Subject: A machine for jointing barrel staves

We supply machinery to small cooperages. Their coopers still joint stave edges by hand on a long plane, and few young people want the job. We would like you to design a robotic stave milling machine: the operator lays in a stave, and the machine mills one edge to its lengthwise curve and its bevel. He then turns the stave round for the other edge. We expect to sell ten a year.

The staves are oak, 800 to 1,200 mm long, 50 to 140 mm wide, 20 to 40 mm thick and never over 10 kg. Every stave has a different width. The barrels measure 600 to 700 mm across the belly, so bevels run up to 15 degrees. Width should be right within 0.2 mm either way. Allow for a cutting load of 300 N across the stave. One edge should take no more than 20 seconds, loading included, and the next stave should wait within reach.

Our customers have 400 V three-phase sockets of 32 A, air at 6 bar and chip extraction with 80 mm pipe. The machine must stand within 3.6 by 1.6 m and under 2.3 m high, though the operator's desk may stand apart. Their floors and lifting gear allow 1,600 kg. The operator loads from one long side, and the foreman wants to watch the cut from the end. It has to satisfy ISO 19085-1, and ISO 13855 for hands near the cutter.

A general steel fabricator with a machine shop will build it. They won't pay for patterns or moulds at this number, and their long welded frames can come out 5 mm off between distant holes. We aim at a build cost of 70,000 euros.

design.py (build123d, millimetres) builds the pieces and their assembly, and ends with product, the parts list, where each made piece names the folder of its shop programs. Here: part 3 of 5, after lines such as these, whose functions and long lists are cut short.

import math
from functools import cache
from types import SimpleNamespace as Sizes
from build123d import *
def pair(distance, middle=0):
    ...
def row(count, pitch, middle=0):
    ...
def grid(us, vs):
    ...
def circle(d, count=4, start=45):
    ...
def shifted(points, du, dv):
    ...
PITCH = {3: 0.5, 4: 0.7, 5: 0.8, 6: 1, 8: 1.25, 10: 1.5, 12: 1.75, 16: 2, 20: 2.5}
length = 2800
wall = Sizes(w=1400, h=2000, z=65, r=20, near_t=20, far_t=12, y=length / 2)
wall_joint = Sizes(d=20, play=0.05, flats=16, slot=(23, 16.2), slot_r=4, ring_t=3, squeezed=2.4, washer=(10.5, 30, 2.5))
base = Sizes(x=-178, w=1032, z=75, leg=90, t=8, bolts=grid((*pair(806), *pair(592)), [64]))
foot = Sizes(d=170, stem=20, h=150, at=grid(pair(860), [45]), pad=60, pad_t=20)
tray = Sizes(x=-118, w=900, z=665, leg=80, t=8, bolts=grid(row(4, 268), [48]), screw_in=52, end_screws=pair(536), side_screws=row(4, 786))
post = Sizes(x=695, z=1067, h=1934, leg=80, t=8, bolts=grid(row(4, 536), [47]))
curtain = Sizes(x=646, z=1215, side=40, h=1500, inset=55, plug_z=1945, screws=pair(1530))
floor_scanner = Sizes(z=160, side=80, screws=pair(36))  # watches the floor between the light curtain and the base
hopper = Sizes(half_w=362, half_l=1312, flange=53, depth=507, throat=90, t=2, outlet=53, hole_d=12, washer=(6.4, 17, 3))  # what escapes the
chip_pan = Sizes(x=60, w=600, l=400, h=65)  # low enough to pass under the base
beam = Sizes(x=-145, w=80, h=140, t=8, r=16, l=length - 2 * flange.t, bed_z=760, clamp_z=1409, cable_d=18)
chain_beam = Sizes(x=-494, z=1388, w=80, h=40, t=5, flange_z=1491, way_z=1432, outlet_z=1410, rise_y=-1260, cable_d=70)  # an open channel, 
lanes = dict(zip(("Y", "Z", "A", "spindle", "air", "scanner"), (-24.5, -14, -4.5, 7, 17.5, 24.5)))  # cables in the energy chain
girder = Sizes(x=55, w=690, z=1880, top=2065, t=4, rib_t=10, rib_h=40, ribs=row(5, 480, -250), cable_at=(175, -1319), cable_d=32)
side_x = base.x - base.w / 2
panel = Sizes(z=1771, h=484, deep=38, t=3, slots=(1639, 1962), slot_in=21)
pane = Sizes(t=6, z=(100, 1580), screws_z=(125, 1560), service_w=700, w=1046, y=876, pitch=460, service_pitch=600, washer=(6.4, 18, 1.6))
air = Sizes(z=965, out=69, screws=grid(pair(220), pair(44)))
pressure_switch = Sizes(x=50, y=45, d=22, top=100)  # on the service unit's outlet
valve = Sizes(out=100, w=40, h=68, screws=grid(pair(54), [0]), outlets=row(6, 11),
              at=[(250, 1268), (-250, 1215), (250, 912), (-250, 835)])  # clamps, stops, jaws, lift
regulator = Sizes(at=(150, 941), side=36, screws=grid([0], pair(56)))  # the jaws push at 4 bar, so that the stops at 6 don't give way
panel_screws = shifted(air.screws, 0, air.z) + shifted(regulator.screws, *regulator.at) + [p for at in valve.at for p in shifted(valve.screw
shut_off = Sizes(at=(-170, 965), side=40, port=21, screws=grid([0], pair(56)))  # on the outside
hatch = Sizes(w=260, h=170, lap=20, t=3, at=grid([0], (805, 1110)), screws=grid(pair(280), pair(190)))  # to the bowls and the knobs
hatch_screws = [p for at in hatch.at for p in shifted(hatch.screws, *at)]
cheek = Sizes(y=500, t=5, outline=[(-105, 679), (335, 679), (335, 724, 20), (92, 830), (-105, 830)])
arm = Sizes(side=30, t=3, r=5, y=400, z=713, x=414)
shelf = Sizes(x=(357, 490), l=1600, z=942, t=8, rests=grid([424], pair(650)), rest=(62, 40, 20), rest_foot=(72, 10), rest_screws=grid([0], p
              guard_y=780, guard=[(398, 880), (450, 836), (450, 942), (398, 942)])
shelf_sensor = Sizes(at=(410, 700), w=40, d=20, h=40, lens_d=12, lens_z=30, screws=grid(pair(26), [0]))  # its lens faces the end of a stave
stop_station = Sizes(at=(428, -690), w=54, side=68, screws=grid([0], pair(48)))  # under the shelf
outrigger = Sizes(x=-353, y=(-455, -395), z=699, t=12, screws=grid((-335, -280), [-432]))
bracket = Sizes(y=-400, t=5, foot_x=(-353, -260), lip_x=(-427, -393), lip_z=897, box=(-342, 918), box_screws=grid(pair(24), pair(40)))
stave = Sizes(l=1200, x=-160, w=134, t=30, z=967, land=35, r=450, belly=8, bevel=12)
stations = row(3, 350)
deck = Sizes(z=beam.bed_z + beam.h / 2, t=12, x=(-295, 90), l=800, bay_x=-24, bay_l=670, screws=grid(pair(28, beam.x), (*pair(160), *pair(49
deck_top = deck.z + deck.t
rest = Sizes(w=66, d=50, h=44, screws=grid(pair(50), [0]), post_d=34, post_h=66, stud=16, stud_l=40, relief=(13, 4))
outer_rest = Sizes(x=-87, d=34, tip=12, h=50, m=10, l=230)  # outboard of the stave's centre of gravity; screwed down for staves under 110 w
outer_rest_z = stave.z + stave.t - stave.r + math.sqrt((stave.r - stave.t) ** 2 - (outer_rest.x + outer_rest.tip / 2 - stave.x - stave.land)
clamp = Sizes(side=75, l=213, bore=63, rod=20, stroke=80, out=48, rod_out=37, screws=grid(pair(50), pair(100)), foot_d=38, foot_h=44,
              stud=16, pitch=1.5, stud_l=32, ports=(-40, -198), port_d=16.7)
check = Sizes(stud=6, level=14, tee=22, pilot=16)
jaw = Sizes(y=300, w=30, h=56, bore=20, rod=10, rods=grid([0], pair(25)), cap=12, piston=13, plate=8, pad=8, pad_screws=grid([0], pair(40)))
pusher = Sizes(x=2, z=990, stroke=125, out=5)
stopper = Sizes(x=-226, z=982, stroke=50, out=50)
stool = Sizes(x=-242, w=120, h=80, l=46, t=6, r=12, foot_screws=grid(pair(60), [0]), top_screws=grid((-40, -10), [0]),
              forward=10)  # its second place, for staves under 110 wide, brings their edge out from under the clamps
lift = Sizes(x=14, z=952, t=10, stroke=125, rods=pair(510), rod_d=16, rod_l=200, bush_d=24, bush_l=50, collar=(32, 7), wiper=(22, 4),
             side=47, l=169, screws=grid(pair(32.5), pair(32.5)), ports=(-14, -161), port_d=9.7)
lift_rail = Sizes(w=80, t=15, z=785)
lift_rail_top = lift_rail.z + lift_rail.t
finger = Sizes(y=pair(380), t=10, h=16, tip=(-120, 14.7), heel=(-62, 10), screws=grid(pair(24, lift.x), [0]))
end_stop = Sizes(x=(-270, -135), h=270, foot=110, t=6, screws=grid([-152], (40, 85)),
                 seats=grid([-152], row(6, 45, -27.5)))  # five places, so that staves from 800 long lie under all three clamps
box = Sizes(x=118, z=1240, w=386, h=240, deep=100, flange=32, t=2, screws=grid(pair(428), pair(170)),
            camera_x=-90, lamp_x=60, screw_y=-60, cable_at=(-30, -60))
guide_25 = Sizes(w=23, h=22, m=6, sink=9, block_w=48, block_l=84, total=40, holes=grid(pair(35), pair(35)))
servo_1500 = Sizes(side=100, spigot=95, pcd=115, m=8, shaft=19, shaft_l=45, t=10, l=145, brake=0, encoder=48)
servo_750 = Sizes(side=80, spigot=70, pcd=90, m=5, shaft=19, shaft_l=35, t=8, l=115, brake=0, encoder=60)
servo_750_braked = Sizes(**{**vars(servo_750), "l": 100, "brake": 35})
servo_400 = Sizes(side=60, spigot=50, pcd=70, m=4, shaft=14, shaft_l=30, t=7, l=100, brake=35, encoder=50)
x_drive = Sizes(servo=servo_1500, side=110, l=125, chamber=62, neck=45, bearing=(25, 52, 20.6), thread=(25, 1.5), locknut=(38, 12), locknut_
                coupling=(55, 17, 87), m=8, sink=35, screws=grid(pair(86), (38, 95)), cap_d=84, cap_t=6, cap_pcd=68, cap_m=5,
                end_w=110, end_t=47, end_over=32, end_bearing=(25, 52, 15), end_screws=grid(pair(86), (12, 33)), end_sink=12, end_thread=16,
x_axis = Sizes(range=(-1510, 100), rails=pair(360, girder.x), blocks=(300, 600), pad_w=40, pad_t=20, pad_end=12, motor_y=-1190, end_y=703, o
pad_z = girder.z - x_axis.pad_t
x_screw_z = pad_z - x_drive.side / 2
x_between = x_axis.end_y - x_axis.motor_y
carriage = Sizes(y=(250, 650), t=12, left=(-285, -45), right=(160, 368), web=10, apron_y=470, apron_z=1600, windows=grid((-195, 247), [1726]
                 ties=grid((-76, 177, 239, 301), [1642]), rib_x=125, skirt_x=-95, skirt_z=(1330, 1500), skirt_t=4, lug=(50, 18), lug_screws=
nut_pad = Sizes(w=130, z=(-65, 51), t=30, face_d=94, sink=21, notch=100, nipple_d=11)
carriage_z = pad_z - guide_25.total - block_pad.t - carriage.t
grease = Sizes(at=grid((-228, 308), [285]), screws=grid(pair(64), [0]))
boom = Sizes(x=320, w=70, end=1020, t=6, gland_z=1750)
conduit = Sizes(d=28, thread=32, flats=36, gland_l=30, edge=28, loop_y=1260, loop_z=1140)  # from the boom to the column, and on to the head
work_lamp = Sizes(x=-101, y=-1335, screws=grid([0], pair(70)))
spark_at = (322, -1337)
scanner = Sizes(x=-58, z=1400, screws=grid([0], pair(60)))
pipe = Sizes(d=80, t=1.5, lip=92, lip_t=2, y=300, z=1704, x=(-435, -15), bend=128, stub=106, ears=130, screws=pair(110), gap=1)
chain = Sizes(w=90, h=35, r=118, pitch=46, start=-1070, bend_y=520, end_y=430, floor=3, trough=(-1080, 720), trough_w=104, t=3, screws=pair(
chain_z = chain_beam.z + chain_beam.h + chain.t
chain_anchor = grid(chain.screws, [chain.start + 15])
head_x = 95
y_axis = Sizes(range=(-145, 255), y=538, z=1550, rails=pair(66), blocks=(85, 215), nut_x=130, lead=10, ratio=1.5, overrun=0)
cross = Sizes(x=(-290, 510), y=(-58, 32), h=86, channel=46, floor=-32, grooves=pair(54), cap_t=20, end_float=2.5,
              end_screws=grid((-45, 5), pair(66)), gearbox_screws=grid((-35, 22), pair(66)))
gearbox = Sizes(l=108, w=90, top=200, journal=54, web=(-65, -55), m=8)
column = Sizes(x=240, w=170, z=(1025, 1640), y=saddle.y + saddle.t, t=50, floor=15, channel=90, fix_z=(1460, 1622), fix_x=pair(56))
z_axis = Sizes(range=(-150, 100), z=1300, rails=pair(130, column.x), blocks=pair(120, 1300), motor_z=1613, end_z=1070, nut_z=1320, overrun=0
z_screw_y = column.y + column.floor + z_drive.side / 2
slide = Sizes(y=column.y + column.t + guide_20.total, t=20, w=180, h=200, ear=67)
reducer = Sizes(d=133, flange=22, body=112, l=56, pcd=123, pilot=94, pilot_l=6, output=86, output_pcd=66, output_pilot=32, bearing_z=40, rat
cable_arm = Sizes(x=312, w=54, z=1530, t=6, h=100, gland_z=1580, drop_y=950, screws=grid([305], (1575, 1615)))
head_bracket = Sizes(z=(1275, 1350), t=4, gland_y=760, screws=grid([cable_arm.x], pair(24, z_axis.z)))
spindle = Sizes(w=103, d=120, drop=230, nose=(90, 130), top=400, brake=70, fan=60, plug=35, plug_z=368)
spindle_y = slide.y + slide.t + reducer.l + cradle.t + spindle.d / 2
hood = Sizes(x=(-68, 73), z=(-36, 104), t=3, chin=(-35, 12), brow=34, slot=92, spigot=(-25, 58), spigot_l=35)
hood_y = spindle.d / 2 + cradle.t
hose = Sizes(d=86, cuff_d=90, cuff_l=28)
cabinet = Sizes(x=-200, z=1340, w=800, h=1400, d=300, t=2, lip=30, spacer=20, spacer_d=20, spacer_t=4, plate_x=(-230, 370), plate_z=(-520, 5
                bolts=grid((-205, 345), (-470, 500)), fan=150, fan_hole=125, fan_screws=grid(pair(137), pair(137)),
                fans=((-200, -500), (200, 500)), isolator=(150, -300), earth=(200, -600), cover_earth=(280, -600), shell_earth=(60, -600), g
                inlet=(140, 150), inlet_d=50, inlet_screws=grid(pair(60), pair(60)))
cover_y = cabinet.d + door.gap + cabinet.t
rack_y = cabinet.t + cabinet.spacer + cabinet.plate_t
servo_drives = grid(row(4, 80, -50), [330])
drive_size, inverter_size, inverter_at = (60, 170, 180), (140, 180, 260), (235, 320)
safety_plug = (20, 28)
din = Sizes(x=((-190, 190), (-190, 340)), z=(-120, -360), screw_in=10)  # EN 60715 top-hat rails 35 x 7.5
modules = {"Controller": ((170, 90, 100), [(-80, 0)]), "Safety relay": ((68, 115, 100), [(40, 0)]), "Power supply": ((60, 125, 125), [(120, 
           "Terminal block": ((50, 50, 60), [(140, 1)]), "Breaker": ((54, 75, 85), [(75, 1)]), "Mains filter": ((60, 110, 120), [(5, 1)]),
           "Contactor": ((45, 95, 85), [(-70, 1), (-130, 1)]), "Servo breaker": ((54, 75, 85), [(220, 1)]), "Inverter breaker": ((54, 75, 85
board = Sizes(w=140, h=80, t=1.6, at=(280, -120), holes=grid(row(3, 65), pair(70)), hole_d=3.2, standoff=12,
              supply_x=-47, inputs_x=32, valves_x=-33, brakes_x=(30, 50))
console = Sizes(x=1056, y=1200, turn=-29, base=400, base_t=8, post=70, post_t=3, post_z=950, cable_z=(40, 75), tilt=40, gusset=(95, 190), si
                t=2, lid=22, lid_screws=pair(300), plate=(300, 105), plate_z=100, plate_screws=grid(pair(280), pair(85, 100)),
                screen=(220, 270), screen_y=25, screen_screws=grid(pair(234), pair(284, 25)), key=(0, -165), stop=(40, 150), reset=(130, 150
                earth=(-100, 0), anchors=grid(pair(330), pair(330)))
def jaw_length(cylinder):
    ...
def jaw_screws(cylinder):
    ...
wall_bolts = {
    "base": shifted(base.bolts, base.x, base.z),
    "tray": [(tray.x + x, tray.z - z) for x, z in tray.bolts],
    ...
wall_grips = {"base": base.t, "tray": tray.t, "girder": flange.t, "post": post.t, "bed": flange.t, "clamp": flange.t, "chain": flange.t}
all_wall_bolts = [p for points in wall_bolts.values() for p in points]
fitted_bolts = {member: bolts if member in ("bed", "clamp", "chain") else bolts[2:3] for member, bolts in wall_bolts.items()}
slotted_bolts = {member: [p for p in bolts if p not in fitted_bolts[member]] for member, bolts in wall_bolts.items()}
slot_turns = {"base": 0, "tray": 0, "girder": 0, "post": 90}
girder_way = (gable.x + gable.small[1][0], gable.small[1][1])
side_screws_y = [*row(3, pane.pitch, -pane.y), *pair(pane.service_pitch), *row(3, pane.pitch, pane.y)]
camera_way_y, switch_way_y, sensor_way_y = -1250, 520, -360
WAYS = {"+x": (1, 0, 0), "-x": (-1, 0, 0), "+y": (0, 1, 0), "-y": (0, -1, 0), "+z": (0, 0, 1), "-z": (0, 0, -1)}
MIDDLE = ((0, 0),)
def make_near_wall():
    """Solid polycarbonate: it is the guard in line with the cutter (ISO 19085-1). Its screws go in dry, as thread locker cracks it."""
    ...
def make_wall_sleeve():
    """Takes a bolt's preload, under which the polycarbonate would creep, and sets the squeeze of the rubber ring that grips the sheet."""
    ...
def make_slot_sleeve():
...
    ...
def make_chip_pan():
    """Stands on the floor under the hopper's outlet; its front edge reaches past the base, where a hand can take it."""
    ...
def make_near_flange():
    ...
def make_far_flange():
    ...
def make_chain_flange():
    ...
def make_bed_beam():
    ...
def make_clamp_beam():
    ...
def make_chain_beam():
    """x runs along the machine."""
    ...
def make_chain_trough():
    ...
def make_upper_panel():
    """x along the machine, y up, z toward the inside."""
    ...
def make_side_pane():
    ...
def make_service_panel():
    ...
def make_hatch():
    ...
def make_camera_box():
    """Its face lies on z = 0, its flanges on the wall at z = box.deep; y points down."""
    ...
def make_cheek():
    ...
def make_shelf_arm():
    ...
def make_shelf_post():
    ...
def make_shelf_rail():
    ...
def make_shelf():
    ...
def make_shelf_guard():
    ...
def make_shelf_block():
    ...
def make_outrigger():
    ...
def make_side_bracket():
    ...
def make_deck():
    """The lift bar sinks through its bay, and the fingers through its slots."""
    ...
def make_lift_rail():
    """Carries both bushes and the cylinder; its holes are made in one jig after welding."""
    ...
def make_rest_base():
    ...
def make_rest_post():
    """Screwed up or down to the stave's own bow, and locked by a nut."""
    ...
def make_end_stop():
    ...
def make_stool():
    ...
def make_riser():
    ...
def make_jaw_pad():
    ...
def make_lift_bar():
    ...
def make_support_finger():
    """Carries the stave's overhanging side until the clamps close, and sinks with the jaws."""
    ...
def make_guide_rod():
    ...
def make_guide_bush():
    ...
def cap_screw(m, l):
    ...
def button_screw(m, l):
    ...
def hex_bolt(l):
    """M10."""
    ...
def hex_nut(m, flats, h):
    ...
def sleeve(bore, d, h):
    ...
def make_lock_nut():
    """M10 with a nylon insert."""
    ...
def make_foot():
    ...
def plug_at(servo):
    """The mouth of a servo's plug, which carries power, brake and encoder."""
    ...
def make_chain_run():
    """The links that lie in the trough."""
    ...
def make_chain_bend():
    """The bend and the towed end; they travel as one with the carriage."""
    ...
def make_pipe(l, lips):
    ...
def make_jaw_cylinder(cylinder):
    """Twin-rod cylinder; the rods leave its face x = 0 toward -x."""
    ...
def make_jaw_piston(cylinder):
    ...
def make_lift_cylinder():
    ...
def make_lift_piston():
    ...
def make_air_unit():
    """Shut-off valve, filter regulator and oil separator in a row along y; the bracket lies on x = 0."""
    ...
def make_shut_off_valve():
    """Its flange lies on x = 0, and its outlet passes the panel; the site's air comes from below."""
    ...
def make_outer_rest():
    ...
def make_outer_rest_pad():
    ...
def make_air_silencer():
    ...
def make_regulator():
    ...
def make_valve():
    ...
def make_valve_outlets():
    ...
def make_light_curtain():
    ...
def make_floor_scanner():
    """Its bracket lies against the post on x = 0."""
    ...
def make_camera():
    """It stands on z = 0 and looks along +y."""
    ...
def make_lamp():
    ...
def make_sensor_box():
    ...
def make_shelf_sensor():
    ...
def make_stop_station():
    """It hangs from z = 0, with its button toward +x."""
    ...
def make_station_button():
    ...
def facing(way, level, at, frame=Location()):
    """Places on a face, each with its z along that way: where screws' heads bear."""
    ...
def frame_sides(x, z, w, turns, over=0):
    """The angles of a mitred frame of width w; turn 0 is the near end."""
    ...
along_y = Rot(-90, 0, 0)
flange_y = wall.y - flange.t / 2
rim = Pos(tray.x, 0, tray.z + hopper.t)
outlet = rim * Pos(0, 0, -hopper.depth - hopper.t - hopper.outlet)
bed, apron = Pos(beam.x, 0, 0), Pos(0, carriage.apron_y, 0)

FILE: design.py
stool_z = deck_top + stool.h
jaws_y = pair(2 * jaw.y)
pushers = [Pos(pusher.x, y, pusher.z) for y in jaws_y]
stoppers = [Pos(stopper.x, y, stopper.z) * Rot(0, 0, 180) * Rot(90, 0, 0) for y in jaws_y]
push_rods, stop_rods = [p * Pos(-pusher.out, 0, 0) for p in pushers], [p * Pos(-stopper.out, 0, 0) for p in stoppers]
pads = [p * Pos(-jaw.plate, 0, 0) for p in push_rods + stop_rods]
clamps = [bed * Pos(0, y, beam.clamp_z - beam.h / 2) for y in stations]
box_frame = Pos(box.x, -wall.y - wall.near_t - box.deep, box.z) * along_y
box_floor = Pos(box.x, -wall.y - wall.near_t + box.screw_y, box.z - box.h / 2 + box.t)
x_frame = Pos(girder.x, x_axis.motor_y, x_screw_z) * along_y
x_end = x_frame * Pos(0, 0, x_between)
x_end_face = x_end * Pos(0, 0, x_drive.end_t)
x_nut = x_frame * Pos(0, 0, carriage.apron_y + carriage.web + nut_pad.sink - x_axis.motor_y) * Rot(0, 0, 90)
y_frame = Pos(cross.x[0], y_axis.y, y_axis.z) * Plane.YZ.location
y_end = y_frame * Pos(0, 0, cross.x[1] - cross.x[0])
y_nut = y_frame * Pos(0, 0, y_axis.nut_x - cross.x[0]) * Rot(0, 0, -90)
y_neck = Pos(cross.x[0] - gearbox.l / 2, y_axis.y, y_axis.z) * Rot(0, 0, 90)
z_frame = Pos(column.x, z_screw_y, z_axis.motor_z) * Rot(0, 180, 0)
z_end = z_frame * Pos(0, 0, z_axis.motor_z - z_axis.end_z)
z_nut = z_frame * Pos(0, 0, z_axis.motor_z - z_axis.nut_z) * Rot(0, 0, 90)
a_frame = Pos(head_x, slide.y, z_axis.z) * along_y
a_gear = a_frame * Pos(0, 0, slide.t)
a_output = a_gear * Pos(0, 0, reducer.l)
motors = {"X": x_frame, "Y": y_neck * Pos(0, 0, gearbox.top) * Rot(180, 0, 0), "Z": z_frame * Rot(0, 0, 90), "A": a_frame * Rot(0, 0, -90)}
servos = {"X": servo_1500, "Y": servo_750, "Z": servo_750_braked, "A": servo_400}
tool = Pos(head_x, spindle_y, z_axis.z - spindle.drop)
spigot = facing("-y", -hood_y - hood.t, [hood.spigot], tool)[0]
lift_frame = Pos(lift.x, 0, lift_rail.z)
conduit_ends = (facing("+y", boom.end, [(boom.x, boom.gland_z), (cable_arm.x, cable_arm.gland_z)]) + facing("-z", cable_arm.z, [(cable_arm.x, cable_arm.drop_y)])
                + facing("-z", head_bracket.z[1] - head_bracket.t, [(cable_arm.x, head_bracket.gland_y)]))
x_rails = [Plane((x, 0, pad_z), x_dir=WAYS["+y"], z_dir=WAYS["-z"]).location for x in x_axis.rails]
y_rails = [Pos(0, y_axis.y + cross.y[1], y_axis.z + z) * along_y for z in y_axis.rails]
z_rails = [Plane((x, column.y + column.t, 0), x_dir=WAYS["+z"], z_dir=WAYS["+y"]).location for x in z_axis.rails]
pipe_start, pipe_end = [Pos(x, pipe.y, pipe.z) * Rot(0, 90, 0) for x in pipe.x]
pipe_top = Pos(pipe.x[0] - pipe.bend, pipe.y, pipe.z + pipe.bend) * Rot(180, 0, 0)
pipe_foot = Pos(pipe.x[1] + pipe.bend, pipe.y, pipe.z - pipe.bend) * Rot(0, 0, 180)
chain_top = chain_z + chain.floor + 2 * chain.r
cabinet_frame = Pos(cabinet.x, wall.y + wall.far_t, cabinet.z)
rack = cabinet_frame * Pos(0, rack_y, 0)
stand = Pos(console.x, console.y, 0) * Rot(0, 0, console.turn)
desk = stand * Pos(0, 0, console.post_z) * Rot(0, console.tilt, 0) * Pos(console.shift, 0, 0)
lid = desk * Pos(0, 0, console.deep + 2 * console.t)
earth_points = (facing("+y", 0, [cabinet.earth], cabinet_frame) + facing("-y", cover_y, [cabinet.cover_earth], cabinet_frame) + facing("+z", 0, [console.earth], desk)
                + facing("-x", cabinet.w / 2, [cabinet.shell_earth], cabinet_frame))  # masked from the coat


def on_rails(rails, level, along):
    return [p for rail in rails for p in facing("+z", level, grid(along, [0]), rail)]


def fixed_bearing(frame, drive):
    return frame * Pos(0, 0, drive.l - drive.bearing[2])


def lock_nut(frame, drive):
    return fixed_bearing(frame, drive) * Pos(0, 0, -drive.locknut[1])


def motor_screws(name):
    return facing("-z", -servos[name].t, circle(servos[name].pcd), motors[name])


def clipped(name):
    return [rack * Pos(x, 0, din.z[rail]) for x, rail in modules[name][1]]


placed = {}


def copies(name, piece, places):
    placed[name] = places
    return [place * piece for place in places]


def behind(name, grip):
    """Places at the back of what these screws or switches pass through."""
    return [p * Pos(0, 0, -grip) * Rot(180, 0, 0) for p in placed[name]]


def every(*names):
    """The names of all copies of these pieces."""
    return [copy for n in names for copy in ([n] if n[-1].isdigit() or n[0] == "@" else [f"{n}-{k + 1}" for k in range(len(placed.get(n, [n])))])]


def some(name, first, count):
    return every(name)[first:first + count]


def put(way, travel, *names):
    return [{"put": every(*names), "from": WAYS[way] if isinstance(way, str) else tuple(way), "travel": travel}]

def led(path, *names):
    """In round a corner; the moves are given from the place outward."""
    return [{"put": every(*names), "path": path}]


def first(*names):
    return [{"put": every(*names)}]


def group(name, *steps):
    return [{"group": name, "steps": sum(steps, [])}]


def driven(*names, travel=50, by=None):
    """Screws, nuts and fittings go in along their own axes; by is the way out from there."""
    ways = {}
    for copy in every(*names):
        name, _, number = copy.rpartition("-")
        ways.setdefault(tuple(round(v, 6) + 0.0 for v in placed[name][int(number) - 1].z_axis.direction), []).append(copy)
    return [{"put": those, "path": [[travel * v for v in way], by]} if by else {"put": those, "from": way, "travel": travel} for way, those in ways.items()]


def joined(how, these, those):
    a, b = every(these), every(those)
    return [[a[k % len(a)], b[k % len(b)], how] for k in range(max(len(a), len(b)))]


def point(frame, *at):
    return tuple(round(v, 2) for v in (frame * Pos(*at)).position)


def threads(d, axis, face, depth, at=MIDDLE, male=False, pitch=None):
    k = "xyz".index(axis)
    return [{"male": male, "d": d, "pitch": pitch or PITCH[d], "from": (*p[:k], face, *p[k:]), "to": (*p[:k], face + depth, *p[k:])} for p in at]


# ---------------------------------------------------------------- cables and air tubes

def cable(d, finish, *route):
    """A run through corners, each rounded to 3.2 diameters or to its fourth number. A name changes the body that the next corners lie on."""
    body, corners = "frame", []
    for item in route:
        if isinstance(item, str):
            body = item
        else:
            corners.append((body, Vector(*item[:3]), item[3] if len(item) > 3 else 3.2 * d))
    ways = [(b[1] - a[1]).normalized() for a, b in zip(corners, corners[1:])]
    through = [(corners[0][0], corners[0][1], ways[0])]
    for (body, at, r), before, after in zip(corners[1:], ways, ways[1:]):
        back = r * math.tan(math.radians(before.get_angle(after)) / 2)
        through += [(body, spot, way) for spot, way in ((at - before * back, before), (at + after * back, after))[back < 0.5:] if (spot - through[-1][1]).length > 1]
    if (corners[-1][1] - through[-1][1]).length > 1:
        through.append((corners[-1][0], corners[-1][1], ways[-1]))
    return {"d": d, "finish": finish, "through": [[body, [round(v, 1) for v in at], [round(v, 3) for v in way]] for body, at, way in through]}


def inside(*points):
    return [point(cabinet_frame, *p) for p in points]


def terminal(name, side, dx=0, copy=0):
    """A module's terminal on its top (1) or bottom (-1), in the cabinet."""
    (_, _, h), at = modules[name]
    return (at[copy][0] + dx, rack_y + 25, din.z[at[copy][1]] + side * h / 2)


def jumper(d, finish, a, b, z):
    return cable(d, finish, *inside(a, (*a[:2], z), (*b[:2], z), b))


def socket(k, level):
    """The supply (1), bus (0) or motor (-1) plug of the X, Y, Z or A drive, or of the inverter (k = 4)."""
    (x, z), size = (inverter_at, inverter_size) if k == 4 else (servo_drives[(k - 1) % 4], drive_size)
    return (x, rack_y + size[1] + 12, z + 55 * level)


def safety_socket(k, dz):
    """A drive's plug for its 24 V logic supply and both channels of safe stop."""
    x, y, z = socket(k, 0)
    return (x + safety_plug[0], y, z + safety_plug[1] + dz)


def from_drive(k, drop, x, z):
    """From a motor plug across the front of the rack, to a way through the wall at x, z."""
    plug, y = socket(k, -1), 254 + 8 * k
    return inside(plug, (plug[0], y, plug[2]), (plug[0], y, plug[2] - drop), (x - cabinet.x, y, plug[2] - drop), (x - cabinet.x, y - 50, plug[2] - drop)) + [(x, wall.y + 50, z)]


def from_rack(start, rise, x, z):
    """From a terminal up or down, then to a way through the wall at x, z."""
    level = start[2] + rise
    return inside(start, (*start[:2], level), (start[0], 170, level), (x - cabinet.x, 170, z - cabinet.z))


def into_beam(lane, rise=0):
    """From the way through the wall down into the chain beam."""
    return [(chain_beam.x + lane, 1250, chain_beam.way_z + rise), (chain_beam.x + lane, 1000, chain_beam.z + 11 + rise)]


def through_chain(lane, k):
    """Along the chain beam, round the energy chain, and across the front of the apron."""
    x, low, loop = chain_beam.x + lane, chain_beam.z + 11, chain.r - chain.h / 2 - 0.5
    lower, upper, turn = chain_top - chain.r - loop, chain_top - chain.r + loop, chain_beam.rise_y
    return [(x, 100, low), (x, turn, low, 50), (x, turn, low + 100, 50), (x, turn + 75, low + 100, 60), (x, chain.start - 20, lower, 60), (x, chain.start + 15, lower), "carriage",
            (x, chain.bend_y + loop, lower, loop), (x, chain.bend_y + loop, upper, loop), (x, 385, upper), (x + 60, 385, 1748 - 14 * k)]


def over_boom(k):
    """Through the apron's left window, behind the apron, and out along the boom."""
    z, x, under = 1748 - 14 * k, boom.x + 35 - 14 * k, carriage_z - boom.t - 6
    return [(carriage.windows[0][0], 385, z), (carriage.windows[0][0], 585, z), (-85, 585, z), (30, 515, z - 30), (x, 515, z - 30), (x, 555, under), (x, boom.end - 130, under)]


def y_loop(dx=0, out=0, stub=conduit.gland_l):
    """The conduit from the boom to the cable arm, or a cable that lies dx beside and out from its middle."""
    y, r, high, low = conduit.loop_y + out, (boom.gland_z - cable_arm.gland_z) / 2 + out, boom.gland_z + out, cable_arm.gland_z - out
    return ["carriage", (boom.x + dx, boom.end + stub, high), (boom.x + dx, y, high, r), "cross slide", (cable_arm.x + dx, y, low, r), (cable_arm.x + dx, boom.end + stub, low)]


def z_loop(dx=0, out=0, stub=conduit.gland_l):
    """Likewise from the cable arm to the head."""
    x, z, back, front = cable_arm.x + dx, conduit.loop_z - out, cable_arm.drop_y + out, head_bracket.gland_y - out
    return ["cross slide", (x, back, cable_arm.z - stub), "head slide", *((x, y, z, (back - front) / 2) for y in (back, front)), (x, front, head_bracket.z[1] - head_bracket.t - stub)]


def to_head(dx, out, z):
    return [*y_loop(dx, out, -26)[:-1], (cable_arm.x + dx, cable_arm.drop_y + out, cable_arm.gland_z - out), *z_loop(dx, out, 0), (cable_arm.x + dx, head_bracket.gland_y - out, z)]


def pilot_tubes(x, y, ports):
    """Each port's line opens the other port's check valve."""
    return [cable(4, AIR, (x - 16, y + side, a + 6 * way), (x - 16, y + side, a + 35 * way), (x + 30, y + side, b - 35 * way), (x + 30, y + side, b), (x + check.pilot, y + side, b))
            for (a, b), way, side in ((ports, -1, -2), (ports[::-1], 1, 2))]


MOTOR, POWER, EARTH, SIGNAL, BUS, AIR = "#2b2b2b rubber", "black rubber", "green yellow rubber", "#b9bbbd rubber", "#3d6fb0 rubber", "#dfe3e6 plastic"
y_plug, z_plug, a_plug, x_plug = (point(motors[n], *plug_at(servos[n])) for n in "YZAX")
spindle_plug = point(tool, spindle.w / 2 + spindle.plug, 0, spindle.plug_z)
outlet_x = side_x + valve.out + 18
board_y = rack_y - cabinet.plate_t + board.standoff + board.t + 4
board_out, board_in = (board.at[0], board_y, board.at[1] + board.h / 2 - 2), (board.at[0], board_y, board.at[1] - board.h / 2 + 2)
isolator_back = (cabinet.w / 2 - 55, *cabinet.isolator)
gland_z = -cabinet.h / 2
reed_z = beam.clamp_z - beam.h / 2 - 40
drive_links = ((1, 2), (2, 3), (3, 0), (0, 4))
under_bed = beam.bed_z - beam.h / 2 - 8
clamp_ports = [beam.clamp_z - beam.h / 2 + z for z in clamp.ports]
clamp_ports_y = [y - clamp.side / 2 - check.level for y in stations]
lift_ports, lift_ports_y = [lift_rail.z + z for z in lift.ports], -lift.side / 2 - check.level
stop_back, reset_back = [(45 - console.side / 2, *at) for at in (console.stop, console.reset)]

cables = [
    # Motors: one cable each for power, brake and encoder
    cable(11, MOTOR, *inside(socket(0, -1), (socket(0, -1)[0], 285, socket(0, -1)[2]), (girder_way[0] - cabinet.x, 285, 330), (girder_way[0] - cabinet.x, 285, girder_way[1] - cabinet.z)),
          (girder_way[0], girder.cable_at[1] + 200, girder_way[1]), (*girder.cable_at, girder_way[1]), (*girder.cable_at, x_plug[2]), x_plug),
    cable(10, MOTOR, *from_drive(1, 90, chain_beam.x + lanes["Y"], chain_beam.way_z), *into_beam(lanes["Y"]), *through_chain(lanes["Y"], 0), (-400, 420, 1748), (-400, 680, 1748),
          (y_plug[0], 680, y_plug[2]), y_plug),
    cable(10, MOTOR, *from_drive(2, 105, chain_beam.x + lanes["Z"], chain_beam.way_z), *into_beam(lanes["Z"]), *through_chain(lanes["Z"], 1), *over_boom(1), *y_loop(4, 5, -26),
          (cable_arm.x + 4, 790, cable_arm.gland_z - 5), (cable_arm.x + 4, 790, z_plug[2]), (z_plug[0], 790, z_plug[2]), z_plug),
    cable(8, MOTOR, *from_drive(3, 120, chain_beam.x + lanes["A"], chain_beam.way_z), *into_beam(lanes["A"]), *through_chain(lanes["A"], 2), *over_boom(2), *to_head(-5, 5, 1392),
          (215, 745, 1392), (160, 745, a_plug[2] + 26), (a_plug[0], 745, a_plug[2] + 26), (*a_plug[:2], a_plug[2] + 26), a_plug),
    cable(11, MOTOR, *from_drive(4, 130, chain_beam.x + lanes["spindle"], chain_beam.way_z), *into_beam(lanes["spindle"]), *through_chain(lanes["spindle"], 3), *over_boom(3), *to_head(-4, -4, 1398),
          (268, 830, 1398), (268, 830, 1280), (268, 960, 1280, 60), "head", (spindle_plug[0] + 40, 960, spindle_plug[2], 60), (spindle_plug[0] + 40, *spindle_plug[1:]), spindle_plug),
    cable(conduit.d, POWER, *y_loop()),
    cable(conduit.d, POWER, *z_loop()),
    # The suction hose is 800 long when stretched, and closes up to half of that; tilted the way that no stave needs, it leans on the column
    cable(hose.d, "clear", "carriage", point(pipe_foot, 0, 0, -pipe.stub), (*point(pipe_foot, 0, 0, 0)[:2], spigot.position.Z + 300), "head slide",
          (spigot.position.X, pipe.y, spigot.position.Z, 3 * hose.d), "head", point(spigot, 0, 0, hood.spigot_l)),
    # Sensors, lamps and valves
    cable(6, SIGNAL, *from_rack(terminal("Controller", 1, -70), 45, chain_beam.x + lanes["scanner"], chain_beam.way_z), *into_beam(lanes["scanner"]), *through_chain(lanes["scanner"], 5),
          (-220, 385, 1678), (-220, 385, 1494), (scanner.x, 385, 1494), (scanner.x, 440, 1503.5), (scanner.x, 495, 1503.5), (scanner.x, 495, scanner.z + 48)),
    cable(6, SIGNAL, *from_rack(terminal("Controller", 1, 70), 45, beam.x, beam.clamp_z), (beam.x, camera_way_y, beam.clamp_z), (-70, camera_way_y, beam.clamp_z),
          (-70, camera_way_y, box.z + box.cable_at[1]), (box.x + box.cable_at[0], camera_way_y, box.z + box.cable_at[1]),
          point(box_floor, box.cable_at[0], 0, box.h / 2 - box.t + box.cable_at[1]), point(box_floor, box.cable_at[0], 0, 18), point(box_floor, box.camera_x + 20, 0, 18)),
    cable(5, SIGNAL, *from_rack(terminal("Controller", 1, 78), 38, beam.x + 9, beam.clamp_z), (beam.x + 9, switch_way_y, beam.clamp_z), (-206, switch_way_y, beam.clamp_z),
          (-206, switch_way_y, reed_z), (beam.x, switch_way_y, reed_z), (beam.x, stations[2] + clamp.side / 2, reed_z)),
    *[cable(4, SIGNAL, (beam.x + 20, a + clamp.side / 2, reed_z), (beam.x + 20, b - clamp.side / 2, reed_z)) for a, b in zip(stations, stations[1:])],
    *[cable(3, SIGNAL, (bracket.box[0] + 12, bracket.y + bracket.t + 30, bracket.box[1] + dz), (bracket.box[0] + 12, -330, bracket.box[1] + dz), *run) for dz, run in zip(row(4, 12), (
        [(-330, -150, under_bed), (70, -150, under_bed), (70, 0, under_bed), (lift.x + lift.side / 2, 0, under_bed)],
        [(-330, -160, under_bed), (170, -160, under_bed, 40), "jaw lift", (100, -200, pusher.z), (100, jaw.w / 2 - jaw.y, pusher.z)],
        *([(-330, 0.8 * y, stool_z), (-270, 0.8 * y, stopper.z), (-270, y - math.copysign(jaw.h / 2, y), stopper.z)] for y in jaws_y)))],
    cable(3, SIGNAL, "jaw lift", *((lift.x + 14, y, lift.z + lift.t + 10) for y in pair(2 * jaw.y - jaw.w))),
    cable(3, SIGNAL, (bracket.box[0], bracket.y + bracket.t + 30, bracket.box[1]), (bracket.box[0], -330, bracket.box[1]), (bracket.box[0], -140, under_bed), (beam.x, -140, under_bed),
          *((x, arm.y + 18, z) for x, z in ((beam.x, under_bed), (arm.x, under_bed), (arm.x, shelf.z - 12))),
          *((x, shelf_sensor.at[1], z) for x, z in ((arm.x, shelf.z - 12), (345, shelf.z - 12), (345, shelf.z + 18), (shelf_sensor.at[0] - shelf_sensor.w / 2, shelf.z + 18)))),
    cable(6, SIGNAL, *from_rack(terminal("Safety relay", -1, -26), -70, beam.x + 9, beam.bed_z), (beam.x + 9, stop_station.at[1], beam.bed_z),
          *((x, y, beam.bed_z) for x, y in ((-80, stop_station.at[1]), (-80, -cheek.y - 6), (340, -cheek.y - 6))), (arm.x, -arm.y - 19, beam.bed_z),
          *((arm.x, y, shelf.z - 20) for y in (-arm.y - 19, stop_station.at[1] + stop_station.side / 2))),
    cable(4, SIGNAL, point(box_floor, box.camera_x + 20, 14, 10), point(box_floor, box.lamp_x - 65, 14, 10)),
    cable(7, SIGNAL, *from_rack(terminal("Controller", -1, 70), -50, beam.x, beam.bed_z), (beam.x, sensor_way_y, beam.bed_z), (-320, sensor_way_y, beam.bed_z),
          (-330, bracket.y + 19, 850), (-330, bracket.y + 19, bracket.box[1] - 28)),
    *[cable(6, SIGNAL, *inside(terminal("Safety relay", 1, dx), (40 + dx, 50, dx), (375 - dx / 2, 50, dx), (375 - dx / 2, 50, 600)), (girder_way[0] + 10, wall.y + 62, girder_way[1] + dx),
            (girder_way[0] + 10, y, girder_way[1] + dx), (300, y, curtain.plug_z), (curtain.x - curtain.side / 2, y, curtain.plug_z)) for dx, y in zip((-8, 8), pair(length - 2 * curtain.inset))],
    cable(4, SIGNAL, *inside(terminal("Safety relay", 1), (40, 50, 0), (364, 50, 0), (364, 50, 600)), (girder_way[0] + 10, wall.y + 62, girder_way[1]), (girder_way[0] + 10, curtain.inset - wall.y - 5, girder_way[1]),
          *((x, curtain.inset - wall.y - 5, curtain.plug_z) for x in (300, 560)), *((620, 22 - wall.y, z) for z in (curtain.plug_z, floor_scanner.z)),
          *((x, curtain.inset - wall.y + 60, floor_scanner.z) for x in (624, post.x - post.t - 47))),
    *[cable(5, SIGNAL, *inside(terminal("Controller", 1, 55 + dz), (-25 + dz, 50, 130 - dz), (135 + dz, 50, 130 - dz), (135 + dz, 50, girder_way[1] - cabinet.z - dz)),
            (girder_way[0] - 11, wall.y + 62, girder_way[1] - dz), (girder_way[0] - 11, -1150, girder_way[1] - dz), (x, y, girder_way[1] - dz), (x, y, girder.z - 18), (*end, girder.z - 18))
      for dz, x, y, end in ((-5, girder.cable_at[0] - 7, girder.cable_at[1] - 8, (work_lamp.x + 26, work_lamp.y)), (5, girder.cable_at[0] + 7, girder.cable_at[1] - 8, (spark_at[0] - 11, spark_at[1])))],
    cable(7, SIGNAL, *from_rack((board_out[0] + board.valves_x, *board_out[1:]), 110, chain_beam.x - 8, chain_beam.way_z + 13), *into_beam(-8, 13),
          *((x, valve.at[0][0] + 3, chain_beam.outlet_z + 2) for x in (chain_beam.x - 8, side_x + 50)), (side_x + 50, valve.at[0][0] + 3, valve.at[0][1] + valve.h / 2)),
    cable(4, SIGNAL, *from_rack(terminal("Safety relay", 1, 13), 60, chain_beam.x + 4, chain_beam.way_z + 15), *into_beam(4, 15),
          *((x, valve.at[0][0] - 3, chain_beam.outlet_z + 4) for x in (chain_beam.x + 4, side_x + 40)), (side_x + 40, 80, chain_beam.outlet_z + 4), (side_x + 40, 80, air.z + 37)),
    cable(4, SIGNAL, *from_rack(terminal("Safety relay", 1, -13), 70, chain_beam.x + 10, chain_beam.way_z + 15), *into_beam(10, 15),
          *((x, valve.at[0][0] + 3, chain_beam.outlet_z - 4) for x in (chain_beam.x + 10, side_x + pressure_switch.x + 10)),
          *((side_x + pressure_switch.x, pressure_switch.y, z) for z in (chain_beam.outlet_z - 4, air.z + pressure_switch.top))),
    *[cable(6, SIGNAL, (side_x + 20, a[0], a[1] - valve.h / 2), (side_x + 20, b[0], b[1] + valve.h / 2)) for a, b in zip(valve.at, valve.at[2:])],
    cable(6, SIGNAL, (side_x + 20, valve.at[0][0] - valve.w / 2, 1241), (side_x + 20, valve.at[1][0] + valve.w / 2, 1241)),
    # Console: the control cable, with 24 V, earth and the switches' cores, and the touch panel's armoured Ethernet
    cable(11, SIGNAL, *inside(terminal("Safety relay", -1, 14), (54, 50, -225), (cabinet.glands[0][0], 190, -225), (*cabinet.glands[0], -480)), (cabinet.x + cabinet.glands[0][0], 1562, 6),
          point(stand, 0, 330, 6), *(point(stand, 0, y, console.cable_z[0]) for y in (120, 0)), point(stand, 0, 0, console.post_z + 60), point(desk, -95, *stop_back[1:]), point(desk, *stop_back)),
    cable(9, BUS, *inside(terminal("Controller", -1, -40), (-120, 50, -215), (cabinet.glands[1][0], 205, -215), (*cabinet.glands[1], -480)), (cabinet.x + cabinet.glands[1][0], 1562, 20),
          point(stand, 0, 330, 20), *(point(stand, 0, y, console.cable_z[1]) for y in (120, 10)), point(stand, 0, 10, console.post_z + 40), point(lid, 0, 10, -110), point(lid, 0, 10, -45)),
    *[cable(5, SIGNAL, point(desk, stop_back[0] + 10, stop_back[1] + dy, stop_back[2]), point(desk, -120, stop_back[1] + dy, stop_back[2]), *run) for dy, run in (
        (16, [point(desk, -120, *reset_back[1:]), point(desk, *reset_back)]),
        (-12, [point(lid, -80, -40, -73), point(lid, -80, -40, -45)]),
        (-18, [point(lid, *console.key, -90), point(lid, *console.key, -55)]))],
    # Mains: terminals, isolator, breaker, filter, two contactors in series, then a breaker for the servo drives and one for the inverter
    cable(9, POWER, *inside((*cabinet.inlet, gland_z + 23), (*cabinet.inlet, gland_z + 90), (140, 50, -470), terminal("Terminal block", -1))),
    cable(9, POWER, *inside(terminal("Terminal block", 1), (140, 50, -295), (270, 145, -300), (isolator_back[0], 145, -300))),
    cable(9, POWER, *inside((isolator_back[0], 155, -300), (260, 155, -300), (75, 50, -265), terminal("Breaker", 1))),
    jumper(9, POWER, terminal("Breaker", -1), terminal("Mains filter", -1), -455),
    jumper(9, POWER, terminal("Mains filter", 1), terminal("Contactor", 1), -265),
    jumper(9, POWER, terminal("Contactor", -1), terminal("Contactor", -1, copy=1), -440),
    cable(9, POWER, *inside(terminal("Contactor", 1, copy=1), (-130, 50, -275), (-130, 140, -275), (-130, 140, -490), (205, 140, -490), (205, 50, -490), terminal("Servo breaker", -1, -15))),
    jumper(9, POWER, terminal("Servo breaker", -1), terminal("Inverter breaker", -1), -440),
    cable(9, POWER, *inside(terminal("Servo breaker", 1), (220, 50, -255), (220, 235, -255), (-215, 235, -255), (-215, 235, 460), (-170, 280, 460), (-170, 280, socket(1, 1)[2] + 10),
                            (-170, socket(1, 1)[1], socket(1, 1)[2] + 10))),
    cable(9, POWER, *inside(terminal("Inverter breaker", 1), (285, 50, -255), (285, 255, -255), (285, 255, 450), (inverter_at[0], 285, 450), (inverter_at[0], 285, socket(4, 1)[2]), socket(4, 1))),
    cable(5, EARTH, *inside(terminal("Terminal block", -1, 18), (158, 50, -430), (270, 50, -540), (270, cabinet.t + 3.5, cabinet.earth[1]), (cabinet.earth[0] + 22, cabinet.t + 3.5, cabinet.earth[1]))),
    cable(5, EARTH, *inside(terminal("Terminal block", -1, 10), (150, 50, -560), (300, 130, -600), (cabinet.w / 2 - 5.5, 130, -600)), point(earth_points[3], 22, 0, 5.5)),
    cable(5, EARTH, *inside(terminal("Terminal block", -1, -18), (122, 50, -640), (230, 80, -640), (340, 200, -400), (340, 245, -400), (340, 245, -660)),
          "door", *inside((345, cover_y - 5.5, -660), (345, cover_y - 5.5, cabinet.cover_earth[1])), point(earth_points[1], 22, 0, 5.5)),
    cable(4, EARTH, point(desk, *stop_back), point(desk, -110, *stop_back[1:]), point(desk, -30, 0, 5.5), point(earth_points[2], 22, 0, 5.5)),  # the console cable's earth core
    *[cable(d, finish, *inside((a[0], a[1], a[2] - 10), (a[0], 250, a[2] - 10), (b[0], 250, b[2] + 10), (b[0], b[1], b[2] + 10)))
      for d, finish, level, links in ((9, POWER, 1, drive_links[:3]), (6, BUS, 0, drive_links)) for a, b in ((socket(j, level), socket(k, level)) for j, k in links)],
    cable(6, SIGNAL, *inside(terminal("Safety relay", 1, -27), (13, 50, 160), (-125, 235, 160), (-125, 235, 420), (-150, 275, 420), (-150, 275, safety_socket(1, 6)[2]), safety_socket(1, 6))),
    *[cable(6, SIGNAL, *inside(a, (a[0], 240, a[2]), (b[0], 240, b[2]), b)) for a, b in ((safety_socket(j, -6), safety_socket(k, 6)) for j, k in drive_links)],
    cable(6, BUS, *inside(terminal("Controller", 1, -50), (-130, 50, 150), (-225, 225, 200), (-205, 250, 340), (-170, 250, 340), (-170, socket(1, 0)[1], 340))),
    # 24 V
    jumper(6, POWER, terminal("Mains filter", 1, 20), terminal("Power supply", -1, -15), -250),
    jumper(5, SIGNAL, terminal("Power supply", 1, -20), terminal("Safety relay", 1, 18), -35),
    jumper(5, SIGNAL, terminal("Safety relay", 1, -18), terminal("Controller", 1, 40), -45),
    jumper(5, SIGNAL, terminal("Safety relay", -1, -4), terminal("Contactor", 1, -15), -235),
    jumper(5, SIGNAL, terminal("Safety relay", -1, -14), terminal("Contactor", 1, 15, 1), -205),
    jumper(6, SIGNAL, terminal("Safety relay", -1, 4), (board_in[0] + board.supply_x, *board_in[1:]), -210),
    jumper(6, SIGNAL, terminal("Controller", -1, 30), (board_in[0] + board.inputs_x, *board_in[1:]), -195),
    cable(5, SIGNAL, *inside(terminal("Safety relay", 1, 27), (67, 50, 100), (inverter_at[0], 240, 100), *((inverter_at[0], y, socket(4, -1)[2] - 15) for y in (240, socket(4, -1)[1])))),
    cable(4, SIGNAL, *inside(terminal("Power supply", -1), (120, 50, -205), (325, 245, -205), (325, 245, -640)),
          "door", *inside((325, cover_y - 12, -640), *((x, cover_y - 12, cabinet.fans[0][1]) for x in (325, cabinet.fans[0][0] + 62)))),
    *[cable(4, SIGNAL, *inside((board_out[0] + dx, *board_out[1:]), (board_out[0] + dx, board_y, dx), (socket(k, -1)[0], 235, 120), (socket(k, -1)[0], 235, socket(k, -1)[2] - 15),
                               (*socket(k, -1)[:2], socket(k, -1)[2] - 15))) for k, dx in enumerate(board.brakes_x, 2)],
    # Grease for the X blocks; the other blocks and the ball nuts are greased at their own nipples
    *[cable(4, AIR, "carriage", *((*at, carriage_z + 34) for at in run)) for (x, y), rail, way in zip(grease.at, x_axis.rails, (1, -1)) for side in [rail - way * guide_25.block_w / 2]
      for run in ([(x + 21 * way, y), (side, y)], [(x, y + 5), (x, x_axis.blocks[1]), (side, x_axis.blocks[1])])],
    # Air: to the valves, to the spindle, and a pair of tubes from each valve to each of its cylinders
    cable(12, AIR, (side_x + 14, *shut_off.at), (side_x + air.out, *shut_off.at), (side_x + air.out, -80, air.z)),
    *[cable(8, AIR, (side_x + air.out, math.copysign(93, y), air.z + math.copysign(24, z - air.z)), (side_x + air.out, 0.65 * y, air.z + math.copysign(24, z - air.z)), (side_x + air.out, 0.65 * y, z),
            (side_x + air.out, y - math.copysign(valve.w / 2, y), z)) for y, z in valve.at[:2] + valve.at[3:]],
    *[cable(8, AIR, *((side_x + air.out, y, regulator.at[1]) for y in run)) for run in zip(pair(regulator.side, regulator.at[0]), (93, valve.at[2][0] - valve.w / 2))],
    cable(6, AIR, (side_x + air.out, 62, air.z + 37), *((x, y, chain_beam.outlet_z - 3) for x, y in (
        (side_x + air.out, 62), (side_x + air.out, valve.at[0][0] - 3), (chain_beam.x + lanes["air"], valve.at[0][0] - 3))), *through_chain(lanes["air"], 4), *over_boom(4), *to_head(6, -5, 1410),
          (280, 842, 1410), (280, 842, 1295), (280, 945, 1295, 45), "head", *((spindle_plug[0] + dx, y, spindle_plug[2]) for dx, y in ((28, 945), (28, spindle_y + 22), (0, spindle_y + 22)))),
    *[cable(6, AIR, (outlet_x, valve.at[0][0], z), (-540 + 7 * k, valve.at[0][0], z), (-480 + 7 * k, valve.at[0][0], 1372), (-225 + 7 * (k // 3), valve.at[0][0] - 7 * k, 1372),
            (-205 + 7 * (k // 3), y, 1372), (-205 + 7 * (k // 3), y, port), (beam.x - check.tee, y, port))
      for k, (port, y) in enumerate(grid(clamp_ports, clamp_ports_y)) for z in [valve.at[0][1] - valve.outlets[k]]],
    *[run for y in clamp_ports_y for run in pilot_tubes(beam.x, y, clamp_ports)],
    *[cable(4, AIR, (outlet_x, valve.at[1][0], z), (-560 + 5 * k, valve.at[1][0], z), (-560 + 5 * k, valve.at[1][0], stopper.z), (-420, y, stopper.z), (stopper.x - jaw_length(stopper) - 32, y, stopper.z))
      for k, y in enumerate(y for middle in jaws_y for y in pair(18, middle)) for z in [valve.at[1][1] + valve.outlets[k]]],
    *[cable(4, AIR, (outlet_x, valve.at[2][0], z), (-500, valve.at[2][0], z), (-300, 130 + 5 * k, under_bed), (110, 130 + 5 * k, under_bed), (280, y, under_bed + 60, 40),
            "jaw lift", (260 + 5 * (k % 2), y, port, 40), (pusher.x + jaw_length(pusher) + 32, y, port))
      for k, (y, port) in enumerate(grid(jaws_y, pair(18, pusher.z))) for z in [valve.at[2][1] + valve.outlets[k]]],
    *[cable(4, AIR, (outlet_x, valve.at[3][0], z), (-500, valve.at[3][0], z), (-300, -120 - 5 * k, under_bed), (-110, -120 - 5 * k, under_bed), (-50, lift_ports_y, port), (lift.x - check.tee, lift_ports_y, port))
      for k, port in enumerate(lift_ports) for z in [valve.at[3][1] + valve.outlets[k + 2]]],
    *pilot_tubes(lift.x, lift_ports_y, lift_ports),
]


if __name__ == "__main__":
    assembly = Compound(children=[
        *copies("Base end", make_base_end(), frame_sides(base.x, base.z, base.w, (0, 180))),  # Base end
        frame_sides(base.x, base.z, base.w, [90])[0] * make_base_front(),  # Base front-1
        frame_sides(base.x, base.z, base.w, [270])[0] * make_base_back(),  # Base back-1
        *copies("Levelling foot", make_foot(), [p for end in placed["Base end"] for p in facing("+z", -base.z, foot.at, end)]),  # Levelling foot
        *copies("Foot pad", make_foot_pad(), [p for end in placed["Base end"] for p in facing("+z", base.t, foot.at, end)]),  # Foot pad
        *copies("Foot nut", hex_nut(foot.stem, 30, 10), [p * Pos(0, 0, foot.pad_t) for p in placed["Foot pad"]]),  # Foot nut
        Pos(0, -wall.y, 0) * make_near_wall(),  # Near wall-1
        Pos(0, wall.y, 0) * make_far_wall(),  # Far wall-1
        *copies("Wall sleeve", make_wall_sleeve(), facing("-y", -wall.y, sum(fitted_bolts.values(), []))),  # Wall sleeve
        *copies("Slot sleeve", make_slot_sleeve(), [p * Rot(0, 0, turn) for n, turn in slot_turns.items() for p in facing("-y", -wall.y, slotted_bolts[n])]),  # Slot sleeve
        *copies("Wall ring", sleeve(wall_joint.d, wall_joint.washer[1], wall_joint.ring_t), facing("-y", -wall.y - wall.near_t, all_wall_bolts)),  # Wall ring
        *copies("Wall washer", sleeve(*wall_joint.washer), [p * Pos(0, 0, wall_joint.squeezed) for p in placed["Wall ring"]]),  # Wall washer
        *copies("Near wall bolt", hex_bolt(50), [p * Pos(0, 0, wall_joint.washer[2]) for p in placed["Wall washer"][:16]]),  # Near wall bolt
        *copies("Beam bolt", hex_bolt(35), [p * Pos(0, 0, wall_joint.washer[2]) for p in placed["Wall washer"][16:]]),  # Beam bolt
        *copies("Near wall nut", make_lock_nut(), [p for n in ("base", "tray", "girder", "post") for p in facing("+y", wall_grips[n] - wall.y, wall_bolts[n])]),  # Near wall nut
        *copies("Far wall bolt", hex_bolt(20), [p for n in wall_bolts for p in facing("-y", wall.y - wall_grips[n], wall_bolts[n])]),  # Far wall bolt
        *copies("Post", make_post(), [Plane((post.x, way * wall.y, post.z), x_dir=(0, 0, way), z_dir=(0, -way, 0)).location for way in (-1, 1)]),  # Post
        *copies("Light curtain", make_light_curtain(), [Pos(curtain.x, y, curtain.z) for y in pair(length - 2 * curtain.inset)]),  # Light curtain
        *copies("Curtain screw", button_screw(6, 12), facing("-x", post.x - post.t - 4, shifted(grid(pair(length - 2 * curtain.inset), curtain.screws), 0, curtain.z))),  # Curtain screw
        *copies("Floor scanner", make_floor_scanner(), [Pos(post.x - post.t, curtain.inset - wall.y, floor_scanner.z)]),  # Floor scanner
        *copies("Floor scanner screw", button_screw(6, 12), facing("-x", -4, grid([0], floor_scanner.screws), placed["Floor scanner"][0])),  # Floor scanner screw
        *copies("Tray end", make_tray_end(), frame_sides(tray.x, tray.z, tray.w, (0, 180), 180)),  # Tray end
        *copies("Tray side", make_tray_side(), frame_sides(tray.x, tray.z, tray.w, (90, 270), 180)),  # Tray side
        *copies("Hopper side", make_hopper_side(), [rim * Rot(0, 0, a) for a in (90, 270)]),  # Hopper side
        *copies("Hopper end", make_hopper_end(), [rim * Rot(0, 0, a) for a in (0, 180)]),  # Hopper end
        rim * Pos(0, 0, -hopper.depth) * make_hopper_floor(),  # Hopper floor-1
        outlet * make_pipe(hopper.outlet, 1),  # Hopper outlet-1
        Pos(chip_pan.x, 0, 0) * make_chip_pan(),  # Chip pan-1
        *copies("Hopper washer", sleeve(*hopper.washer), [p for n, at in (("Tray end", tray.end_screws), ("Tray side", tray.side_screws)) for side in placed[n]
                                                          for p in facing("-z", -hopper.t, grid(at, [tray.screw_in]), side)]),  # Hopper washer
        *copies("Hopper screw", cap_screw(6, 12), [p * Pos(0, 0, hopper.washer[2]) for p in placed["Hopper washer"]]),  # Hopper screw
        Pos(side_x, 0, panel.z) * Plane.YZ.location * make_upper_panel(),  # Upper panel-1
        *copies("Panel screw", button_screw(6, 16), [p for way, y in zip(("+y", "-y"), pair(length - 2 * panel.t)) for p in facing(way, y, grid([side_x + panel.slot_in], panel.slots))]),  # Panel screw
        *copies("Side pane", make_side_pane(), [Pos(side_x, y, 0) for y in pair(2 * pane.y)]),  # Side pane
        Pos(side_x, 0, 0) * make_service_panel(),  # Service panel-1
        *copies("Hatch", make_hatch(), [Pos(side_x - pane.t, *at) for at in hatch.at]),  # Hatch
        *copies("Hatch screw", button_screw(5, 10), facing("-x", side_x - pane.t - hatch.t, hatch_screws)),  # Hatch screw

        Pos(side_x - pane.t, *shut_off.at) * make_shut_off_valve(),  # Shut off valve-1
        *copies("Shut off screw", button_screw(5, 10), facing("-x", side_x - pane.t - 4, shifted(shut_off.screws, *shut_off.at))),  # Shut off screw
        *copies("Pane washer", sleeve(*pane.washer), facing("-x", side_x - pane.t, grid(side_screws_y, pane.screws_z))),  # Pane washer
        *copies("Pane screw", button_screw(6, 16), [p * Pos(0, 0, pane.washer[2]) for p in placed["Pane washer"]]),  # Pane screw
        Pos(side_x, 0, air.z) * make_air_unit(),  # Air service unit-1
        Pos(side_x + air.out + 8, -62, air.z - 70) * make_air_silencer(),  # Air silencer-1
        Pos(side_x, *regulator.at) * make_regulator(),  # Jaw regulator-1
        *copies("Valve", make_valve(), [Pos(side_x, *at) for at in valve.at]),  # Valve
        *copies("Valve outlets", make_valve_outlets(), [Pos(side_x + valve.out, *at) for at in valve.at]),  # Valve outlets
        *copies("Valve screw", button_screw(5, 10), facing("+x", side_x + 4, panel_screws)),  # Valve screw
        box_frame * make_camera_box(),  # Camera box-1
        *copies("Box screw", button_screw(5, 20), facing("-z", box.deep - box.t, box.screws, box_frame)),  # Box screw
        box_floor * Pos(box.camera_x, 0, 0) * make_camera(),  # Camera-1
        box_floor * Pos(box.lamp_x, 0, 0) * make_lamp(),  # Lamp-1
        *copies("Camera screw", button_screw(4, 8), facing("-z", -box.t, grid((*pair(20, box.camera_x), *pair(100, box.lamp_x)), [0]), box_floor)),  # Camera screw

        bed * Pos(0, 0, beam.bed_z) * make_bed_beam(),  # Bed beam-1
        bed * Pos(0, 0, beam.clamp_z) * make_clamp_beam(),  # Clamp beam-1
        Pos(chain_beam.x, 0, chain_beam.z) * Rot(0, 0, 90) * make_chain_beam(),  # Chain beam-1
        *copies("Near flange", make_near_flange(), [*(bed * Pos(0, -flange_y, z) for z in (beam.bed_z, beam.clamp_z)), Pos(chain_beam.x, -flange_y, chain_beam.flange_z) * Rot(0, 90, 0)]),  # Near flange
        *copies("Far flange", make_far_flange(), [bed * Pos(0, flange_y, z) for z in (beam.bed_z, beam.clamp_z)]),  # Far flange
        Pos(chain_beam.x, flange_y, chain_beam.flange_z) * Rot(0, 90, 0) * make_chain_flange(),  # Chain flange-1
        Pos(chain_beam.x, 0, chain_z - chain.t) * make_chain_trough(),  # Chain trough-1
        Pos(chain_beam.x, 0, chain_z) * make_chain_run(),  # Energy chain-1
        Pos(chain_beam.x, chain.bend_y, chain_top - chain.r) * make_chain_bend(),  # Energy chain bend-1
        *copies("Chain screw", button_screw(6, 10), facing("+z", chain_z + chain.floor - 0.5, shifted(chain_anchor, chain_beam.x, 0))),  # Chain screw
        *copies("Tow screw", button_screw(6, 16), facing("+z", chain_top + chain.tow_t, shifted(grid(chain.screws, [carriage.apron_y - chain.tow_hole]), chain_beam.x, 0))),  # Tow screw
        *copies("Cheek", make_cheek(), [Pos(0, y, 0) for y in pair(2 * cheek.y)]),  # Cheek
        *copies("Shelf arm", make_shelf_arm(), [bed * Pos(beam.w / 2, y, arm.z) * Rot(90, 0, 0) for y in pair(2 * arm.y)]),  # Shelf arm
        *copies("Shelf post", make_shelf_post(), [Plane((arm.x, y, shelf.z), x_dir=WAYS["-z"], z_dir=WAYS["+y"]).location for y in pair(2 * arm.y)]),  # Shelf post
        Pos(0, 0, shelf.z) * make_shelf(),  # Shelf-1
        Pos(arm.x, 0, shelf.z - arm.side / 2) * make_shelf_rail(),  # Shelf rail-1
        Pos(*shelf_sensor.at, shelf.z + shelf.t) * make_shelf_sensor(),  # Shelf sensor-1
        *copies("Shelf sensor screw", button_screw(4, 16), facing("-z", shelf.z, shifted(shelf_sensor.screws, *shelf_sensor.at))),  # Shelf sensor screw
        Pos(*stop_station.at, shelf.z) * make_stop_station(),  # Stop station-1
        *copies("Station button", make_station_button(), facing("+x", stop_station.w / 2, [(0, -stop_station.side / 2)], Pos(*stop_station.at, shelf.z))),  # Station button
        *copies("Stop station screw", button_screw(4, 16), facing("+z", shelf.z + shelf.t, shifted(stop_station.screws, *stop_station.at))),  # Stop station screw
        *copies("Shelf guard", make_shelf_guard(), [Pos(0, y, 0) for y in pair(2 * shelf.guard_y)]),  # Shelf guard
        *copies("Shelf block", make_shelf_block(), facing("+z", shelf.z + shelf.t, shelf.rests)),  # Shelf block
        *copies("Shelf screw", cap_screw(6, 16), [p for at in placed["Shelf block"] for p in facing("+z", shelf.rest_foot[1], shelf.rest_screws, at)]),  # Shelf screw
        Pos(0, 0, outrigger.z) * make_outrigger(),  # Outrigger-1
        Pos(0, bracket.y, 0) * make_side_bracket(),  # Side bracket-1
        *copies("Bracket screw", cap_screw(6, 16), facing("+z", outrigger.z + outrigger.t + bracket.t, outrigger.screws)),  # Bracket screw
        Pos(bracket.box[0], bracket.y + bracket.t, bracket.box[1]) * make_sensor_box(),  # Sensor box-1
        *copies("Sensor box screw", button_screw(4, 16), facing("-y", bracket.y, shifted(bracket.box_screws, *bracket.box))),  # Sensor box screw

        Pos(0, 0, deck.z) * make_deck(),  # Deck-1
        lift_frame * make_lift_rail(),  # Lift rail-1
        *copies("Deck screw", cap_screw(8, 20), facing("+z", deck_top, deck.screws)),  # Deck screw
        *copies("Rest base", make_rest_base(), [bed * Pos(0, y, deck_top) for y in stations]),  # Rest base
        *copies("Rest screw", cap_screw(6, 55), [p for at in placed["Rest base"] for p in facing("+z", rest.h, rest.screws, at)]),  # Rest screw
        *copies("Rest post", make_rest_post(), [bed * Pos(0, y, stave.z) for y in stations]),  # Rest post
        *copies("Rest nut", hex_nut(rest.stud, 24, 8), [bed * Pos(0, y, deck_top + rest.h) for y in stations]),  # Rest nut
        *copies("Outer rest", make_outer_rest(), facing("+z", outer_rest_z, grid([outer_rest.x], stations))),  # Outer rest
        *copies("Outer rest pad", make_outer_rest_pad(), placed["Outer rest"]),  # Outer rest pad
        *copies("Outer rest nut", hex_nut(outer_rest.m, 16, 8.4), facing("-z", deck.z, grid([outer_rest.x], stations))),  # Outer rest nut
        Pos(0, stave.l / 2, deck.z) * make_end_stop(),  # End stop-1
        *copies("End stop screw", cap_screw(8, 16), facing("+z", deck.z + end_stop.t, shifted(end_stop.screws, 0, stave.l / 2))),  # End stop screw
        *copies("Stool", make_stool(), [Pos(stool.x, y, stool_z - stool.h / 2) for y in jaws_y]),  # Stool
        *copies("Stool screw", cap_screw(6, 20), [p for y in jaws_y for p in facing("-z", deck.z, shifted(stool.foot_screws, stool.x, y))]),  # Stool screw
        *copies("Riser", make_riser(), [Pos(stool.x, y, stool_z) for y in jaws_y]),  # Riser
        *copies("Riser screw", cap_screw(6, 40), [p for y in jaws_y for p in facing("+z", stopper.z - jaw.w / 2 - 12, shifted(stool.top_screws, stool.x, y))]),  # Riser screw
        *copies("Stop cylinder", make_jaw_cylinder(stopper), stoppers),  # Stop cylinder
        *copies("Stop piston", make_jaw_piston(stopper), stop_rods),  # Stop piston
        *copies("Stop cylinder screw", cap_screw(5, 40), [p for at in stoppers for p in facing("+y", jaw.w / 2, grid(jaw_screws(stopper), [0]), at)]),  # Stop cylinder screw
        *copies("Jaw cylinder", make_jaw_cylinder(pusher), pushers),  # Jaw cylinder
        *copies("Jaw piston", make_jaw_piston(pusher), push_rods),  # Jaw piston
        *copies("Jaw cylinder screw", cap_screw(5, 16), [p for at in pushers for p in facing("-z", -jaw.h / 2 - lift.t, grid(jaw_screws(pusher), [0]), at)]),  # Jaw cylinder screw
        *copies("Jaw pad", make_jaw_pad(), pads),  # Jaw pad
        *copies("Pad screw", cap_screw(4, 10), [p for at in pads for p in facing("-x", 4.5 - jaw.pad, jaw.pad_screws, at)]),  # Pad screw
        Pos(0, 0, lift.z) * make_lift_bar(),  # Lift bar-1
        *copies("Support finger", make_support_finger(), [Pos(0, y, lift.z) for y in finger.y]),  # Support finger
        *copies("Finger screw", cap_screw(5, 20), [p for at in placed["Support finger"] for p in facing("+z", lift.t, finger.screws, at)]),  # Finger screw
        *copies("Guide rod", make_guide_rod(), [Pos(lift.x, y, lift.z) for y in lift.rods]),  # Guide rod
        *copies("Guide bush", make_guide_bush(), [Pos(lift.x, y, lift_rail_top) for y in lift.rods]),  # Guide bush
        *copies("Rod wiper", sleeve(lift.rod_d, *lift.wiper), [p * Pos(0, 0, lift.collar[1] - lift.wiper[1]) for p in placed["Guide bush"]]),  # Rod wiper
        *copies("Lift bar screw", cap_screw(8, 25), facing("+z", lift.z + lift.t, grid([lift.x], (*lift.rods, 0)))),  # Lift bar screw
        lift_frame * make_lift_cylinder(),  # Lift cylinder-1
        lift_frame * make_lift_piston(),  # Lift piston-1
        *copies("Lift cylinder screw", cap_screw(6, 25), facing("+z", lift_rail.t, lift.screws, lift_frame)),  # Lift cylinder screw
